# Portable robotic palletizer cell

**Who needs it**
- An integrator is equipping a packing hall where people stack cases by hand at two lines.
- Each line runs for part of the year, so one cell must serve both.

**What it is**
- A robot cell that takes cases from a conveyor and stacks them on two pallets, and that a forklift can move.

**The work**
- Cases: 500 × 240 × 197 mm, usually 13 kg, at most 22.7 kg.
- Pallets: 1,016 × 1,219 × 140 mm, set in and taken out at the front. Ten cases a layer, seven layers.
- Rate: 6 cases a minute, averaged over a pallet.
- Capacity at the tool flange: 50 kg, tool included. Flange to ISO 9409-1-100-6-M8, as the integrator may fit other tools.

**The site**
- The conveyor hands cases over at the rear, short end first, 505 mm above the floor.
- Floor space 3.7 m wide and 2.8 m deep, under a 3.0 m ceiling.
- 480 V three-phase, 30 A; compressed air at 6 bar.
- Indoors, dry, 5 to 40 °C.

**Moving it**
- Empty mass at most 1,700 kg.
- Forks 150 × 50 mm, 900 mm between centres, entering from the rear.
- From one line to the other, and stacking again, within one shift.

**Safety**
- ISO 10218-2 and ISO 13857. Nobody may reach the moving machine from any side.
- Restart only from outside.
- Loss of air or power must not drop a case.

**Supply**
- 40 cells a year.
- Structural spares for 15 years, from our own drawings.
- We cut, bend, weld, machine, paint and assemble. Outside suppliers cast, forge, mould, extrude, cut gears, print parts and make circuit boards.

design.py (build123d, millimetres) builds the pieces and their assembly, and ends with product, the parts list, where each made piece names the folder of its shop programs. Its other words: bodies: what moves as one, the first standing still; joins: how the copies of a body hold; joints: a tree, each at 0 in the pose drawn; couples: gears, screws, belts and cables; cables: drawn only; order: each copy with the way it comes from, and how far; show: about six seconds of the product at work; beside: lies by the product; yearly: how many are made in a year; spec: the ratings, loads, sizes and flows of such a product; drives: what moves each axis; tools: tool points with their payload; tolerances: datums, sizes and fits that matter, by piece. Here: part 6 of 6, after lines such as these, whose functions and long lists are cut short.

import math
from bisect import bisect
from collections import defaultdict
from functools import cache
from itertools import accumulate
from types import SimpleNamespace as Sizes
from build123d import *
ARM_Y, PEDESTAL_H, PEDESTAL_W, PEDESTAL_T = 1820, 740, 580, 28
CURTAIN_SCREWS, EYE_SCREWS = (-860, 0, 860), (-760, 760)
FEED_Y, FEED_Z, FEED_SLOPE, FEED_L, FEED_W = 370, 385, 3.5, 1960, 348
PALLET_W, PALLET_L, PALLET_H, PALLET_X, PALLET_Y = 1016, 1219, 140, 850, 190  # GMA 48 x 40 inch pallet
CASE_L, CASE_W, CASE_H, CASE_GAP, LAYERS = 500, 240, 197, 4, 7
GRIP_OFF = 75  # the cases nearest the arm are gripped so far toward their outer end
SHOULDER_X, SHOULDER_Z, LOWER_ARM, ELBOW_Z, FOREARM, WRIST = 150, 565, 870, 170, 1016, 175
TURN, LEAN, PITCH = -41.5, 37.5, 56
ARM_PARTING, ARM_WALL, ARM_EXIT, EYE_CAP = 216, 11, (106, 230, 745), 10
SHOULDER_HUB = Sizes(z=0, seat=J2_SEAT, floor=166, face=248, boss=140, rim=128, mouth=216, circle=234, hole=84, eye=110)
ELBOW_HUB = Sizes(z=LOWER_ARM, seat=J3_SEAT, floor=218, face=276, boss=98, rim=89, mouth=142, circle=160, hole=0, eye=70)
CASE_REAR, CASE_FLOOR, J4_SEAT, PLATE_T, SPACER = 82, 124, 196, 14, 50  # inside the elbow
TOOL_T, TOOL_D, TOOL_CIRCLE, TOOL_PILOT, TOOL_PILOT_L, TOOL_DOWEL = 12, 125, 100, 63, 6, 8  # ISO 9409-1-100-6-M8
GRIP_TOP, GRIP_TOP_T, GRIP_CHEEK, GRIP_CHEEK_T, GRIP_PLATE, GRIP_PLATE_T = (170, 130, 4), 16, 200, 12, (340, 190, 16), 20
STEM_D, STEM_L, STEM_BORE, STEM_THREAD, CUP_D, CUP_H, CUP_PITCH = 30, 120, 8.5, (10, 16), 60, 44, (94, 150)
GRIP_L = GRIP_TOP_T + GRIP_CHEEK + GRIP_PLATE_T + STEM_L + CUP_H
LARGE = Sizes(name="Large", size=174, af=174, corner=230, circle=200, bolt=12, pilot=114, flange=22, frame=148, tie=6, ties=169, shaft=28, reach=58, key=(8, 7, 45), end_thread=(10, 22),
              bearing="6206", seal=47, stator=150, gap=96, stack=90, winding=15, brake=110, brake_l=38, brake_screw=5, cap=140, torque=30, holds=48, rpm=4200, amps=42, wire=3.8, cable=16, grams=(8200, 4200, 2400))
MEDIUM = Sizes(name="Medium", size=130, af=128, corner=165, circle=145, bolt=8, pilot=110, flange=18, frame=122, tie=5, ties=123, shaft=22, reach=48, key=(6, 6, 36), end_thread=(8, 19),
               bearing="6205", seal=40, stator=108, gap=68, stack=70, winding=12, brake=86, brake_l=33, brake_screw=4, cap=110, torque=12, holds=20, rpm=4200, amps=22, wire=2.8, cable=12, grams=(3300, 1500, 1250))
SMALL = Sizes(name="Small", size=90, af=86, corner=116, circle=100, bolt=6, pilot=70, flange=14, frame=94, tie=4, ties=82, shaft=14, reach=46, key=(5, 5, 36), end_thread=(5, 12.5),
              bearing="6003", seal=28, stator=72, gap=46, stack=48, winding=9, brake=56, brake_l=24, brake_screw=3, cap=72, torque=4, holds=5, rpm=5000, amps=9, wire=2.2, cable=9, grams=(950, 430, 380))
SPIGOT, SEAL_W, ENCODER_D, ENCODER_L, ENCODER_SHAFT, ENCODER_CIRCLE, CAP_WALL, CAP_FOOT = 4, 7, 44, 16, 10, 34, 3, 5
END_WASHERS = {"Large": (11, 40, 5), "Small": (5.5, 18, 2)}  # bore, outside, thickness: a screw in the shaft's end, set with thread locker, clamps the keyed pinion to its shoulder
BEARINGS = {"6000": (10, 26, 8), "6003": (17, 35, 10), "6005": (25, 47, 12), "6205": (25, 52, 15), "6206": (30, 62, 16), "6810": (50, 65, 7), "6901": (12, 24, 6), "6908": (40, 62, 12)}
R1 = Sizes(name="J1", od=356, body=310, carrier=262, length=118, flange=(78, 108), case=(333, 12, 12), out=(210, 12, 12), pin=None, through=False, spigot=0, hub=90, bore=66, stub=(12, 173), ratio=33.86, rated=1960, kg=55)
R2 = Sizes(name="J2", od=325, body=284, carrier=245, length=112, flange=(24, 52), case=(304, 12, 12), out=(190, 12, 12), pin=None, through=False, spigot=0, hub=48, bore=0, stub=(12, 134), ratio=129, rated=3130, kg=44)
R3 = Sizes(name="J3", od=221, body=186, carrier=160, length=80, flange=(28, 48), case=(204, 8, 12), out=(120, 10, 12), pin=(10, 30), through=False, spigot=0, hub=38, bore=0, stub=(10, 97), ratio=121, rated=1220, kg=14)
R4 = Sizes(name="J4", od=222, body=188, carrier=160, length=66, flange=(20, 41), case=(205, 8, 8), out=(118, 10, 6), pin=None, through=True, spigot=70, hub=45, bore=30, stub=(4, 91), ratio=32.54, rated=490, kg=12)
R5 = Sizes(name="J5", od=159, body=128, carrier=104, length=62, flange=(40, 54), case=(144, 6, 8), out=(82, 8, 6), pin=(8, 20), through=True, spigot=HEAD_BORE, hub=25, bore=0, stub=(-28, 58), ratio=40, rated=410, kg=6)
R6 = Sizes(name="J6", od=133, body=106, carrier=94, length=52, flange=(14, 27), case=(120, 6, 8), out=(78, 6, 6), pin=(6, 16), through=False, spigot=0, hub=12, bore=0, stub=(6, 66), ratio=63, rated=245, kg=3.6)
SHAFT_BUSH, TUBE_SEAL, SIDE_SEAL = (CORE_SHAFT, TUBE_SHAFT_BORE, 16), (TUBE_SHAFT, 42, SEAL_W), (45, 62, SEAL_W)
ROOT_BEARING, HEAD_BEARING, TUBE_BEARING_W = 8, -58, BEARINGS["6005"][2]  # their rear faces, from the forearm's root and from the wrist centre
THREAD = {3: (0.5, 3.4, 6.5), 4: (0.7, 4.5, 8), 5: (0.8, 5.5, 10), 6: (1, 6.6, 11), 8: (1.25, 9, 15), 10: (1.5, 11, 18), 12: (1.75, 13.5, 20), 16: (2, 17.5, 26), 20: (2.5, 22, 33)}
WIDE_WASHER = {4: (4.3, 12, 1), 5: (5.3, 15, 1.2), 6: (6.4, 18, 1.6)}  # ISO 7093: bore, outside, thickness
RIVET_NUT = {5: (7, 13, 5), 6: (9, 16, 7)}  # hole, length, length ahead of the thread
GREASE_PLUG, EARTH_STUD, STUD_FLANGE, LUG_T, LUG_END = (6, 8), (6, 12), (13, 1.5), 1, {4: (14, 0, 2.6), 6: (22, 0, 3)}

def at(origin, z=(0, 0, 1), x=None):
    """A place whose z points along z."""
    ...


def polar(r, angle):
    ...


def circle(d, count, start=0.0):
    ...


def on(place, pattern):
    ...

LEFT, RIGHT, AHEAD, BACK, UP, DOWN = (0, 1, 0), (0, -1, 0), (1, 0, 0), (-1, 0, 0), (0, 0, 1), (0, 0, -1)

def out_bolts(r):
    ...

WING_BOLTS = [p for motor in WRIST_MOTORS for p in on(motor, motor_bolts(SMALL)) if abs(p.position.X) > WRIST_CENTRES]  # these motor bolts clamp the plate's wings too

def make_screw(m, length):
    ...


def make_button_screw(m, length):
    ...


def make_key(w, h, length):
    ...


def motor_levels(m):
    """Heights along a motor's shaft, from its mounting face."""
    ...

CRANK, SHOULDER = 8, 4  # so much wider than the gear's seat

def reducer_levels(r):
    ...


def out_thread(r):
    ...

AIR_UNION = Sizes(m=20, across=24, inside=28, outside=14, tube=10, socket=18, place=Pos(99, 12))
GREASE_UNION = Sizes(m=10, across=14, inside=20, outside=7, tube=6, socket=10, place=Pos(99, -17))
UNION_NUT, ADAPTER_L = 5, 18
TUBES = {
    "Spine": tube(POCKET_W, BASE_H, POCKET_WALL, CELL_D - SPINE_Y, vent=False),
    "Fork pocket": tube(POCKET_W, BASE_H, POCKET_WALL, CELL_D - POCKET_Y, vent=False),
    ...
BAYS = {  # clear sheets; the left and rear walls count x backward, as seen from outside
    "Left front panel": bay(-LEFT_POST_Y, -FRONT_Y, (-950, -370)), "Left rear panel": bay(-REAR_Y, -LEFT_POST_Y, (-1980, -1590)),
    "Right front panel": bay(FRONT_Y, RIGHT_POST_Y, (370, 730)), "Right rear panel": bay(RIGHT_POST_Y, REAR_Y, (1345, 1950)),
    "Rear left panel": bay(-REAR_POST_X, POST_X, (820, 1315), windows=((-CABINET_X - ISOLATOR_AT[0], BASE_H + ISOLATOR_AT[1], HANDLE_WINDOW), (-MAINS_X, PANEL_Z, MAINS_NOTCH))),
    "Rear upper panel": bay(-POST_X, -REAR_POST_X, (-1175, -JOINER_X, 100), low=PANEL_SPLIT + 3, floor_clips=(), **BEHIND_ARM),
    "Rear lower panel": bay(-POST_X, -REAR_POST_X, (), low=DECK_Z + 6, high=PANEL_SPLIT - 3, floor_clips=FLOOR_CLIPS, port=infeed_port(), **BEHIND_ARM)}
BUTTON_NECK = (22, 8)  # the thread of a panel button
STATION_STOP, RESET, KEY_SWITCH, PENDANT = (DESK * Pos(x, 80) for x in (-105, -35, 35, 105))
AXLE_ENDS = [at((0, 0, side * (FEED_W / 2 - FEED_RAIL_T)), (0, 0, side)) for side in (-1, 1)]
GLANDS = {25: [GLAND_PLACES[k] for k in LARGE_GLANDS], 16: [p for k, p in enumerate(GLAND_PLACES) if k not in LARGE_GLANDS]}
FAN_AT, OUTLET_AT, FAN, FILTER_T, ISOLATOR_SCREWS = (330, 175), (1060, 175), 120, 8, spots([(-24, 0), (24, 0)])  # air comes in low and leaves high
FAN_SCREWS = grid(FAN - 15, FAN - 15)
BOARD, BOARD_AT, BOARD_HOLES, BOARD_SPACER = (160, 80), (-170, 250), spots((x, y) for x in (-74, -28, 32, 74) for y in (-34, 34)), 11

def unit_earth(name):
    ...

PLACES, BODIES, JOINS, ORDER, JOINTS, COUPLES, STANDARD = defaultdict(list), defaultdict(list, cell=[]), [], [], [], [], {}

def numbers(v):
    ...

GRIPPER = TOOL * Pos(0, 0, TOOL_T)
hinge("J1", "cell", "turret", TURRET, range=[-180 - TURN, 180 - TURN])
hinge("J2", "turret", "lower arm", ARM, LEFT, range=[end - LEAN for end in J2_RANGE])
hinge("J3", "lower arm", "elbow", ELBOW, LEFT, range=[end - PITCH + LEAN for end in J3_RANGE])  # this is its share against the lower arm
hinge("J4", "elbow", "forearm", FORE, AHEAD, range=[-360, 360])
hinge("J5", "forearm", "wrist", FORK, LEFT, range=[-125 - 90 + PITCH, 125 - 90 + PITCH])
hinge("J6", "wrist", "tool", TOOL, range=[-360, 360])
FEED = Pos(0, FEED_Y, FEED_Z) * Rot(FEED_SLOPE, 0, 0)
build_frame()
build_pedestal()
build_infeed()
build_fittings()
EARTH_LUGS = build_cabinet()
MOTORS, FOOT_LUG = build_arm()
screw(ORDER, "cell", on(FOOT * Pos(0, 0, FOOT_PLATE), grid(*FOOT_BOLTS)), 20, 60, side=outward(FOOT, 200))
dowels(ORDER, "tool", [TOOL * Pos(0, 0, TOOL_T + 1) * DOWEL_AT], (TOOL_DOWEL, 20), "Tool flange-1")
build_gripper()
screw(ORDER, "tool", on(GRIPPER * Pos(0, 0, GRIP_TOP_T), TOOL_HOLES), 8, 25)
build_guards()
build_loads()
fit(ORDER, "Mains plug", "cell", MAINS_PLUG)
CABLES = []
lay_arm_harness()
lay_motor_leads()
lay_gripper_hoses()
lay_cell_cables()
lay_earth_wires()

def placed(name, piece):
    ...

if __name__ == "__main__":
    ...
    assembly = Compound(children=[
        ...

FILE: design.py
        *placed("Button screw M5x20", make_button_screw(5, 20)),  # Button screw M5x20
        *placed("Button screw M6x16", make_button_screw(6, 16)),  # Button screw M6x16
        *placed("Key 4x4x10", make_key(4, 4, 10)),  # Key 4x4x10
        *placed("Key 5x5x12", make_key(5, 5, 12)),  # Key 5x5x12
        *placed("Key 5x5x36", make_key(5, 5, 36)),  # Key 5x5x36
        *placed("Key 6x6x14", make_key(6, 6, 14)),  # Key 6x6x14
        *placed("Key 6x6x36", make_key(6, 6, 36)),  # Key 6x6x36
        *placed("Key 8x7x45", make_key(8, 7, 45)),  # Key 8x7x45
        *placed("Key 10x8x22", make_key(10, 8, 22)),  # Key 10x8x22
        *placed("Screw M3x8", make_screw(3, 8)),  # Screw M3x8
        *placed("Screw M3x10", make_screw(3, 10)),  # Screw M3x10
        *placed("Screw M3x16", make_screw(3, 16)),  # Screw M3x16
        *placed("Screw M3x20", make_screw(3, 20)),  # Screw M3x20
        *placed("Screw M3x25", make_screw(3, 25)),  # Screw M3x25
        *placed("Screw M4x8", make_screw(4, 8)),  # Screw M4x8
        *placed("Screw M4x12", make_screw(4, 12)),  # Screw M4x12
        *placed("Screw M4x16", make_screw(4, 16)),  # Screw M4x16
        *placed("Screw M4x20", make_screw(4, 20)),  # Screw M4x20
        *placed("Screw M4x25", make_screw(4, 25)),  # Screw M4x25
        *placed("Screw M4x30", make_screw(4, 30)),  # Screw M4x30
        *placed("Screw M4x35", make_screw(4, 35)),  # Screw M4x35
        *placed("Screw M5x10", make_screw(5, 10)),  # Screw M5x10
        *placed("Screw M5x16", make_screw(5, 16)),  # Screw M5x16
        *placed("Screw M5x20", make_screw(5, 20)),  # Screw M5x20
        *placed("Screw M5x25", make_screw(5, 25)),  # Screw M5x25
        *placed("Screw M5x40", make_screw(5, 40)),  # Screw M5x40
        *placed("Screw M6x10", make_screw(6, 10)),  # Screw M6x10
        *placed("Screw M6x16", make_screw(6, 16)),  # Screw M6x16
        *placed("Screw M6x20", make_screw(6, 20)),  # Screw M6x20
        *placed("Screw M6x25", make_screw(6, 25)),  # Screw M6x25
        *placed("Screw M6x30", make_screw(6, 30)),  # Screw M6x30
        *placed("Screw M6x35", make_screw(6, 35)),  # Screw M6x35
        *placed("Screw M6x40", make_screw(6, 40)),  # Screw M6x40
        *placed("Screw M6x55", make_screw(6, 55)),  # Screw M6x55
        *placed("Screw M6x75", make_screw(6, 75)),  # Screw M6x75
        *placed("Screw M8x25", make_screw(8, 25)),  # Screw M8x25
        *placed("Screw M8x30", make_screw(8, 30)),  # Screw M8x30
        *placed("Screw M8x35", make_screw(8, 35)),  # Screw M8x35
        *placed("Screw M8x45", make_screw(8, 45)),  # Screw M8x45
        *placed("Screw M8x70", make_screw(8, 70)),  # Screw M8x70
        *placed("Screw M10x20", make_screw(10, 20)),  # Screw M10x20
        *placed("Screw M10x40", make_screw(10, 40)),  # Screw M10x40
        *placed("Screw M10x75", make_screw(10, 75)),  # Screw M10x75
        *placed("Screw M12x35", make_screw(12, 35)),  # Screw M12x35
        *placed("Screw M12x45", make_screw(12, 45)),  # Screw M12x45
        *placed("Screw M12x50", make_screw(12, 50)),  # Screw M12x50
        *placed("Screw M12x55", make_screw(12, 55)),  # Screw M12x55
        *placed("Screw M12x60", make_screw(12, 60)),  # Screw M12x60
        *placed("Screw M16x50", make_screw(16, 50)),  # Screw M16x50
        *placed("Screw M16x55", make_screw(16, 55)),  # Screw M16x55
        *placed("Screw M20x60", make_screw(20, 60)),  # Screw M20x60
    ])


# ================================================================ the product
YELLOW, CREAM, GREY, BLACK = "#f7cf00 paint", "#efe6d0 paint", "#45443c paint", "black paint"
STEEL, ALUMINIUM, GEAR_STEEL = "mild steel S235", "aluminium 6061-T6", "case-hardening steel 16MnCr5"
MOTOR_SIZES, REDUCERS = (LARGE, MEDIUM, SMALL), (R1, R2, R3, R4, R5, R6)


def made(material, finish, *names):
    return {name: {"folder": name.lower().replace(" ", "_"), "material": material, "finish": finish} for name in names}


def bought(what, finish, grams, material="steel", **more):
    return {"bought": what, "finish": finish, "material": material, "grams": round(grams, 1), **more}


def thread(place, d, depth, male=False, pitch=None):
    return {"male": male, "d": d, "pitch": pitch or (1.5 if d in (*GLANDS, BUTTON_NECK[0]) else THREAD[d][0]), "from": numbers(place.position), "to": numbers((place * Pos(0, 0, -depth)).position)}


def motor_pieces(m):
    n, (stator, rotor, brake), lip = m.name, m.grams, BEARINGS[m.bearing][0]
    kit = f"frameless servo motor {m.stator} x {m.stack}, 480 V, {m.torque} N m, {m.amps} A peak, {m.rpm} rpm"
    holding = f"spring-applied brake 24 V, {m.holds} N m"
    return {**made(ALUMINIUM, BLACK, f"{n} motor flange", f"{n} motor frame", f"{n} motor shield"), **made("steel C45", "steel", f"{n} motor shaft"),
            **made("PA12", "#b3202a plastic", f"{n} motor cap"), f"{n} stator": bought(kit, "copper", stator), f"{n} rotor": bought(kit, "steel", rotor),
            f"{n} brake": bought(holding, "zinc steel", 0.9 * brake, threads=[thread(p, 3, 6) for p in on(at((0, 0, motor_levels(m).encoder), DOWN), circle(ENCODER_CIRCLE, 2))]),
            f"{n} brake disc": bought(holding, "blackened steel", 0.1 * brake), f"{n} shaft seal": bought(f"radial shaft seal {lip}x{m.seal}x{SEAL_W}", "black rubber", m.seal / 4, "rubber NBR")}


def reducer_pieces(r):
    what = f"cycloidal reducer {r.od} mm, {r.ratio}:1, {r.rated} N m, with main bearings and lip seals"
    z, ring = reducer_levels(r), lambda bore, outside, width: 0.006 * (outside ** 2 - bore ** 2) * width
    grams = {"input": ring(r.bore, r.hub, r.stub[1] - r.stub[0]), "bearing": ring(z.race, r.carrier, z.land), "disc": 0.8 * ring(r.hub + CRANK, r.carrier, z.room / 2)}
    rest = 1000 * r.kg - grams["input"] - 2 * grams["bearing"] - 2 * grams["disc"]
    pieces = {f"{r.name} reducer {part}": bought(what, "blackened steel", g) for part, g in {**grams, "case": 0.45 * rest, "carrier": 0.55 * rest}.items()}
    if not r.through:
        pieces[f"{r.name} reducer carrier"]["threads"] = [thread(p * Rot(180, 0, 0), r.out[1], out_thread(r)) for p in out_bolts(r)]
    return {**pieces, f"{r.name} O ring": {"bought": f"ORING {r.body - 4}x2.5"}}


ENCODER, ROLLER = "absolute encoder, 20 bit, multi-turn, two safe channels, hollow shaft 10", "conveyor roller 48 x 328 with urethane sleeve and ball bearings, axle 12 tapped M6"
LAMP, STACK_LIGHT, STOP_UNIT = "signal lamp 24 V 2 W, blue", "stack light 24 V 5 W", "emergency stop station, two channels, 24 V"
CURTAIN_THREADS = [thread(at((0, 0, z), BACK), 6, 12) for z in EYE_SCREWS]
STATION = "operator station 24 V 15 W in a desk housing: 10 inch touch panel, two-channel emergency stop, reset button, mode key switch, teach pendant socket"
# The A356 castings are ordered solution-treated and aged to T6; the foundry's furnace is no step of their own
PIECES = {
    **made(STEEL, CREAM, *TUBES, "Deck", "Nose plate", "Shoe", "Pedestal top", "Infeed rail", "End stop", "Anchor plate", "Chain eye", "Pallet locator"), **made(STEEL, GREY, "Panel clip", "Panel joiner"), **made(STEEL, "steel", "Bearing retainer", "Wheel sleeve"),
    **made(STEEL, "blackened steel", "J2 stop plate", "J3 stop plate", "Stop boss", "Harness bracket"),
    **made("PC", "clear", *BAYS), **made("HDPE", "#77736a plastic", "Guide"), **made("aluminium 6063-T6", YELLOW, "Curtain channel"),
    **made("steel DC01", GREY, "Cabinet shell", "Cabinet floor", "Cabinet back", "Cabinet front", "Cabinet cover", "Connector plate"), **made("FR4", "green plastic", "Brake board"),
    **made("cast iron", GREY, "Foot"), **made("ductile iron", YELLOW, "Turret", "Lower arm"), **made("aluminium A356", YELLOW, "Elbow", "Forearm", "Wrist head", "Wrist fork", "Hood"),
    **made(ALUMINIUM, YELLOW, "Shoulder cover", "Elbow cover", "Wrist cover", "Side case", "Side lid", "Motor plate"), **made("PA12", YELLOW, "Duct trough", "Duct post"),
    **made(GEAR_STEEL, "steel", "J1 wheel", "J1 pinion", "J4 wheel", "J4 pinion", "J5 wheel", "J5 pinion", "Side gear", "Idler gear"),
    **made("steel C45", "steel", "Tube shaft", "Core shaft", "Cross shaft", "Idler pin", "Cable pipe", "Seal sleeve"), **made("steel C45", "blackened steel", "Tool flange"),
    **made(ALUMINIUM, "aluminium", "Motor spacer", "Gripper top", "Gripper cheek", "Gripper plate", "Cup stem"), **made(STEEL, CREAM, "Pedestal sole", "Nut bar"), **made("PET", "clear", "Tunnel"),
    **{name: piece for m in MOTOR_SIZES for name, piece in motor_pieces(m).items()}, **{name: piece for r in REDUCERS for name, piece in reducer_pieces(r).items()},
    **{name: {"bought": what} if what.startswith("ISO") else {"bought": what, "material": "steel", "finish": "steel"} for name, what in STANDARD.items()},
    **{f"Bearing {number} {ring} ring": {"bought": f"BEARING {number}", "material": "steel", "finish": "steel"} for number in BEARINGS for ring in ("inner", "outer")},
    "Grease plug": {"bought": "ISO4026 M{}x{}".format(*GREASE_PLUG)},
    "Earth stud": bought("flanged earthing weld stud M{}x{}".format(*EARTH_STUD), "copper", 4, threads=[thread(Pos(0, 0, STUD_FLANGE[1] + EARTH_STUD[1]), *EARTH_STUD, True)]), "Earth nut": {"bought": "ISO4032 M6"}, "Nut M4": {"bought": "ISO4032 M4"},
    "Shim pack": bought("pack of slotted shims 36 x 56, 4 to 8 thick", "zinc steel", 75),
    "Earth lug": bought("ring terminal M6 for 6 to 10 mm2, toothed", "nickel", 2, "copper"), "Motor earth lug": bought("ring terminal M4 for up to 4 mm2, toothed", "nickel", 1, "copper"),
    **{f"Wide washer M{m}": bought(f"wide washer ISO 7093, {m}", "zinc steel", 0.006 * (outside ** 2 - bore ** 2) * t) for m, (bore, outside, t) in WIDE_WASHER.items()},
    **{f"Rivet nut M{m}": bought(f"knurled rivet nut M{m}, flush head", "zinc steel", m / 2, threads=[thread(Pos(0, 0, -plain), m, length - plain)]) for m, (_, length, plain) in RIVET_NUT.items()},
    **{name: bought("ribbed grommet for a 52 hole", finish, 18, "rubber NBR") for name, finish in (("Grommet", "black rubber"), ("Arm grommet", "#f7cf00 rubber"))},
    "Shaft bush": bought("sintered bronze bush 12x15x16", "bronze", 7, "bronze"), "Thrust washer": bought("PTFE-faced thrust washer 12x24x1.5", "steel", 4), "Distance ring": bought("distance ring 25x32x4", "steel", 10),
    "Cross shaft ring": bought("distance ring 12x15x9", "steel", 4), **{name: bought("radial shaft seal {}x{}x{}".format(*size), "black rubber", size[1] / 4, "rubber NBR") for name, size in (("Tube seal", TUBE_SEAL), ("Side seal", SIDE_SEAL))},
    **{f"{name} sealing cap": bought(f"sealing end cap {hub.eye}x{EYE_CAP}", "black rubber", 0.8 * hub.eye, "rubber NBR") for name, hub in (("Shoulder", SHOULDER_HUB), ("Elbow", ELBOW_HUB))},
    "Encoder": bought(ENCODER, "black plastic", 50, "PBT-GF30"), "Encoder disc": bought(ENCODER, "steel", 15),
    "Motor socket": bought("M23 hybrid angle socket on a four-screw flange, with keyed plug and earthed shell, 630 V, 30 A continuous, 50 A peak", "nickel", 85, "zinc"),
    "Large mitre gear": bought("hardened mitre gear, module 2, 26 teeth, bore 25", "blackened steel", 150), "Small mitre gear": bought("hardened mitre gear, module 1.5, 22 teeth, bore 12", "blackened steel", 45),
    "Needle bearing": bought("sealed needle bearing HK1214-2RS", "steel", 9), "Coupling": bought("keyed bellows coupling 14 / 12, 15 N m, for 0.2 of offset", "steel", 145),
    "Sealing cap": bought("sealing end cap 62x7", YELLOW, 25, "rubber NBR"), "Pipe seal": bought("radial shaft seal 60x75x8", "black rubber", 20, "rubber NBR"),
    "Base connector": bought("heavy-duty connector with keyed hood, 690 V, 40 A continuous, 60 A peak", "grey paint", 650, "aluminium"),
    "Battery case": bought("encoder battery case 6 V with screw lid", "black plastic", 180, "ABS"),
    "Air bulkhead": bought("push-in bulkhead union M20x1 for 10 mm hose at both ends", "nickel", 55, "brass", threads=[thread(Pos(), AIR_UNION.m, AIR_UNION.inside, True, 1)]),
    "Grease nipple": bought("bulkhead grease nipple M10x1 for 6 mm tube", "nickel", 16, "brass", threads=[thread(Pos(), GREASE_UNION.m, GREASE_UNION.inside, True, 1)]),
    **{name: bought(f"bulkhead lock nut M{u.m}x1", "nickel", 0.4 * u.m, "brass", threads=[thread(Pos(0, 0, UNION_NUT), u.m, UNION_NUT, pitch=1)]) for name, u in (("Bulkhead nut", AIR_UNION), ("Nipple nut", GREASE_UNION))},
    "Grease adapter": bought("push-in grease fitting M6 for 6 mm tube", "nickel", 10, "brass", threads=[thread(Pos(), *GREASE_PLUG, True)]),
    "Circlip": bought("circlip DIN 471 12x1", "blackened steel", 0.5, "spring steel", flexible=True),
    "Tube circlip": bought("circlip DIN 471 25x1.2", "blackened steel", 1.9, "spring steel", flexible=True),
    "Head circlip": bought("circlip DIN 472 47x1.75", "blackened steel", 6.1, "spring steel", flexible=True),
    **{f"{name} end washer": bought("shaft end washer {}x{}x{}".format(*size), "blackened steel", 0.006 * (size[1] ** 2 - size[0] ** 2) * size[2]) for name, size in END_WASHERS.items()},
    "Filter regulator": bought("air filter and regulator 6 bar with lockable dump valve and quick coupling", "grey plastic", 900, "aluminium"),
    "Stem fitting": bought("push-in fitting M10 for 6 mm hose", "nickel", 30, "brass", threads=[thread(Pos(), 10, 32, True)]),
    "Suction cup": bought("bellows suction cup 60 with M10 stud", "#d9d2bd rubber", 40, "TPU", threads=[thread(Pos(), 10, 12, True)]),
    "Ejector": bought("vacuum ejector with check valve, blow-off port, filter and vacuum switch 24 V", "#8c6a3c plastic", 260, "PA6-GF30"),
    "Valve": bought("twin solenoid valve 24 V 2 W: suction, bistable, and blow-off", "#24384f plastic", 340, "PA6-GF30"), "Hose saddle": bought("twin hose saddle 12", "black plastic", 10, "PA6"),
    "Roller": bought(ROLLER, "#96604a plastic", 640), "Roller axle": bought(ROLLER, "zinc steel", 300, threads=[thread(end, 6, 14) for end in AXLE_ENDS]), "Tube cap": bought("ribbed tube end cap 60 x 60", "#efe6d0 plastic", 20, "HDPE"),
    "Photo eye": bought("photoelectric sensor 24 V", "black plastic", 45, "ABS"),
    "Curtain emitter": bought("safety light curtain emitter 2040 mm, 24 V 5 W", "black plastic", 3400, "aluminium", threads=CURTAIN_THREADS),
    "Curtain receiver": bought("safety light curtain receiver 2040 mm, 24 V 5 W", "black plastic", 3400, "aluminium", threads=CURTAIN_THREADS),
    "Lamp base": bought(LAMP, "white plastic", 90, "ABS"), "Lamp lens": bought(LAMP, "#1d4f6e plastic", 45, "PC"),
    "Stack base": bought(STACK_LIGHT, "grey plastic", 160, "ABS"), "Stack red lens": bought(STACK_LIGHT, "#d8502c plastic", 80, "PC"), "Stack clear lens": bought(STACK_LIGHT, "#dcdcdc plastic", 40, "PC"),
    "Stop box": bought(STOP_UNIT, "#efe6d0 plastic", 190, "PC"), "Stop button": bought(STOP_UNIT, "red plastic", 25, "PC"),
    "Touch panel": bought(STATION, "black plastic", 3400, "aluminium", threads=[thread(p, BUTTON_NECK[0], BUTTON_NECK[1] + 4) for p in (STATION_STOP, RESET)]),
    "Station stop button": bought(STATION, "red plastic", 25, "PC", threads=[thread(Pos(), *BUTTON_NECK, True)]),
    "Reset button": bought(STATION, "blue plastic", 10, "PC", threads=[thread(Pos(), *BUTTON_NECK, True)]),
    "Servo amplifier": bought("six-axis servo amplifier 480 V, 6 x 45 A peak, with safe torque off and 40 A brake chopper", "aluminium", 14000, "aluminium", threads=[thread(unit_earth("Servo amplifier"), 6, 12)]),
    "Braking resistor": bought("caged braking resistor 22 ohm, 1500 W continuous, 30 kW peak, with thermal switch", "zinc steel", 4200),
    "Circuit protector": bought("electronic circuit protector 24 V, eight channels of 1 to 6 A", "grey plastic", 320, "PA6"), "Robot controller": bought("robot and cell controller 24 V 60 W", "#f7cf00 plastic", 3800, "ABS"),
    "Power supply": bought("power supply 480 V to 24 V 20 A, fused", "aluminium", 1300, "aluminium", threads=[thread(unit_earth("Power supply"), 4, 12)]),
    "Safety relay": bought("two-channel safety relay 24 V with monitored reset and contactor feedback", "red plastic", 380, "PA6"),
    "Safety monitor": bought("safe position and speed monitor for six axes, 24 V 10 W, PL d", "#f7cf00 plastic", 700, "PA6"),
    "Contactor": bought("four-pole contactor 480 V 32 A with mirror contact, coil 24 V", "grey plastic", 700, "PA6"),
    "Isolator handle": bought("padlockable isolator handle for an 8 mm square shaft", "red plastic", 60, "PA6"),
    "Fan filter": bought("fan filter 120 mm with dust mat", "black plastic", 45, "ABS"), "Cover gasket": bought("self-adhesive foam sealing tape 25 x 3", "black rubber", 35, "foam"),
    "Isolator": bought("lockable isolator with fuses, 480 V 32 A", "grey plastic", 350, "PA6", threads=[thread(p * Rot(180, 0, 0), 4, 12) for p in ISOLATOR_SCREWS]),
    "Fan": bought("fan 120 mm, 24 V 5 W", "black plastic", 280, "PBT-GF30", threads=[thread(p * Rot(180, 0, 0), 4, 12) for p in FAN_SCREWS]),
    **{f"Cable gland M{m}": bought(f"cable gland M{m}x1.5", "black plastic", m / 2.5, "PA6", threads=[thread(Pos(), m, 10, True)]) for m in GLANDS},
    **{f"Gland nut M{m}": bought(f"lock nut M{m}x1.5", "black plastic", m / 10, "PA6", threads=[thread(Pos(0, 0, 6), m, 6)]) for m in GLANDS},
    "Mains plug": bought("pin and sleeve plug 480 V 30 A, three phases and earth", "red plastic", 260, "PA6"), "Board spacer": bought(f"spacer 3.2 x 6 x {BOARD_SPACER}", "white plastic", 0.3, "PA6"),
    "Pallet": bought("GMA pallet 48 x 40 inches", "#9a7448 wood", 20000, "pine", prop=True), "Case": bought("case of cans 500 x 240 x 197", "#a8563a card", 13000, "card", prop=True)}

# Rated and peak torque, and speed. Rated is the lesser of the reducer's rating and motor x ratio x efficiency (0.85 for a reducer alone, 0.75 to 0.8 with gears).
RATINGS = {"J1": (1960, 4900, 175), "J2": (3130, 7000, 175), "J3": (1220, 3000, 175), "J4": (260, 650, 250), "J5": (300, 750, 250), "J6": (190, 480, 355)}
COUPLED = {"J5": {"with": "J4"}, "J6": {"with": "J4"}}  # the J6 motor turns with J5 as well


def reach(x, y, z, turn=0, slope=0, bank=0):
    """The axes' angles that put the held case's underside there; slope tips it about the cell's x, bank rolls the wrist."""
    length = WRIST + GRIP_L + CASE_H
    y, z = y - length * math.sin(math.radians(slope)), z + length * math.cos(math.radians(slope))
    out, up, upper = math.hypot(x, ARM_Y - y) - SHOULDER_X, z - PEDESTAL_H - SHOULDER_Z, math.hypot(FOREARM, ELBOW_Z)
    span, j1 = math.hypot(out, up), math.degrees(math.atan2(x, ARM_Y - y)) - TURN
    lean = math.degrees(math.atan2(out, up) - math.acos((LOWER_ARM ** 2 + span ** 2 - upper ** 2) / (2 * LOWER_ARM * span)))
    elbow = polar(LOWER_ARM, 90 - lean)
    pitch = math.degrees(math.atan2(elbow[1] - up, out - elbow[0]) + math.atan2(ELBOW_Z, FOREARM))
    angles = (j1, lean - LEAN, pitch - lean - PITCH + LEAN, bank, PITCH - pitch + slope, j1 + turn)
    return {f"J{k + 1}": round(angle, 2) for k, angle in enumerate(angles)}


def set_down(side, column, row, layer):
    """The point under the gripper's middle as it sets a case down. For the inner rear cases the elbow leans toward the rear guard; gripped off centre,
    they keep it 75 away, and the monitor allows it 250 mm/s there, from which the brakes stop it in 20."""
    x = PALLET_X + column * (CASE_L + CASE_GAP) / 2 + GRIP_OFF * (column < 0 and row == 2)
    return Vector(side * x, PALLET_Y + PALLET_L / 2 + row * (CASE_W + CASE_GAP), PALLET_H + layer * CASE_H + 1)


PICK = (FEED * Pos(0, CASE_L / 2 + 6, 1)).position
PLACE = set_down(side=-1, column=-1, row=1, layer=1)
LIFT, STEM = Vector(0, 0, 450), PLACES["Cup stem"][0]

SHOW = [{"move": move, "seconds": seconds} for move, seconds in (
    (reach(*(PICK + LIFT), turn=-90), 1.2), (reach(*PICK, turn=-90, slope=FEED_SLOPE), 0.7), (reach(*(PICK + LIFT), turn=-90), 0.7),
    (reach(-560, 760, 1050, turn=-45, bank=25), 0.9), (reach(*(PLACE + LIFT)), 1.4), (reach(*PLACE), 0.8), (reach(*(PLACE + LIFT)), 0.6))]

product = {
    "name": "Portable robotic palletizer cell",
    "yearly": 40,
    "pieces": PIECES,
    "bodies": BODIES,
    "joins": JOINS,
    "joints": JOINTS,
    "couples": COUPLES,
    "drives": [{"joint": d.axis, "by": [d.stator, d.rotor], **dict(zip(("rated", "peak", "speed"), RATINGS[d.axis])), "brake": True, **COUPLED.get(d.axis, {})} for d in MOTORS],
    "tools": [{"on": "Tool flange-1", "at": numbers(GRIPPER.position), "payload_kg": 50}],
    # Rails
    #   480 V three-phase, 30 A: mains plug - isolator with fuses - two contactors in series - servo amplifier; also to the 24 V supply.
    #   DC link, up to 800 V: the amplifier's chopper puts the braking energy (up to 3 kJ a stop, 500 W on average) into the 22 ohm resistor outside the cabinet;
    #     the resistor's thermal switch lies in the contactors' coil circuit.
    #   24 V, 20 A, from that supply, by 4 mm2 to the circuit protector and nowhere else. Its channels, each rated under the 0.5 mm2 of its thinnest core:
    #     4 A, controller (2.5 A);  3 A, the controller's inputs and outputs with lamps, valve and vacuum switches (1 A);
    #     4 A, safety relay, monitor, contactor coils, light curtain and station (2.5 A);  1 A, fan;  6 A on 1.5 mm2, brakes.
    #   24 V for the brakes, 3.4 A: that channel - the fourth poles of both contactors in series - 5 A fuse on the brake board. A stop drops the brakes whatever controller and board do.
    #   6 V from the battery case at the foot: the encoders' turn counters.   Air, 6 bar: dump valve and regulator - bulkhead - arm hose - valve - two ejectors - eight cups;
    #     the ejectors' check valves keep the case on if air or power fails, and the valve's second half blows it off.
    #   Earth: the mains' core has its own weld stud on the cabinet's back; cover, frame, foot, amplifier (10 mm2) and supply have a stud and a wire each;
    #     the resistor's cable has an earth core, and each motor cable's runs from the amplifier to a screw in its motor, which is bolted to turret or elbow on bare faces.
    # Each cable is drawn as one line with all its cores, and its cleats are left off
    # Consumers
    #   Motors J1, J2 (42 A peak, 20 A rated; 4 mm2), J3 (22 A, 8 A; 1.5 mm2), J4 to J6 (9 A, 3.5 A; 0.75 mm2): one 45 A channel of the amplifier each,
    #     by one of the two motor cables, the base connector and its own hybrid cable.
    #   Brakes (0.9, 0.9, 0.6 and 3 x 0.35 A): one switch of the brake board each, by the brake cable and the same hybrid cables; unpowered, they hold, and a Zener clamp closes them fast.
    #   Encoders: the amplifier's feedback inputs and the safety monitor, by the encoder cable and the same hybrid cables.
    #   Valve and vacuum switches: controller I/O, by the tool cable along the forearm, lamps, stack light, touch panel: controller I/O.
    #   Both stop buttons, light curtain, pendant socket and safety monitor: two channels each into the safety relay, which drops both contactors and the amplifier's torque.
    #     It closes again only by the reset button outside the guard, and only if both mirror contacts have fallen back.
    #   Fan: its own channel of the circuit protector.
    "cables": CABLES,
    "order": ORDER,
    "beside": [copy for copy in BODIES["cell"] if copy.startswith(("Pallet-", "Case-"))],
    "show": SHOW,
    # The seats of the two outer rings that slide
    "tolerances": {name: {"features": [{"at": spot, "size": "JS6"}]} for name, spot in (("Forearm", [ROOT_BEARING + TUBE_BEARING_W / 2, 0, 0]), ("Motor plate", [0, 0, PLATE_T / 2]))},
    "spec": {"grams": 560000 + 850000, "volts": 480, "mates": [["Tool flange-1", f"PCD {TOOL_CIRCLE}"]],
             # One of the eight cups' ways; its 0.6 bar is a vacuum
             "flows": [{"of": "air", "bar": 0.6, "bore": 4, "in": numbers((STEM * Pos(0, 0, STEM_L + 8)).position), "out": numbers((STEM * Pos(0, 0, -GRIP_PLATE_T - 10)).position)}]},
}
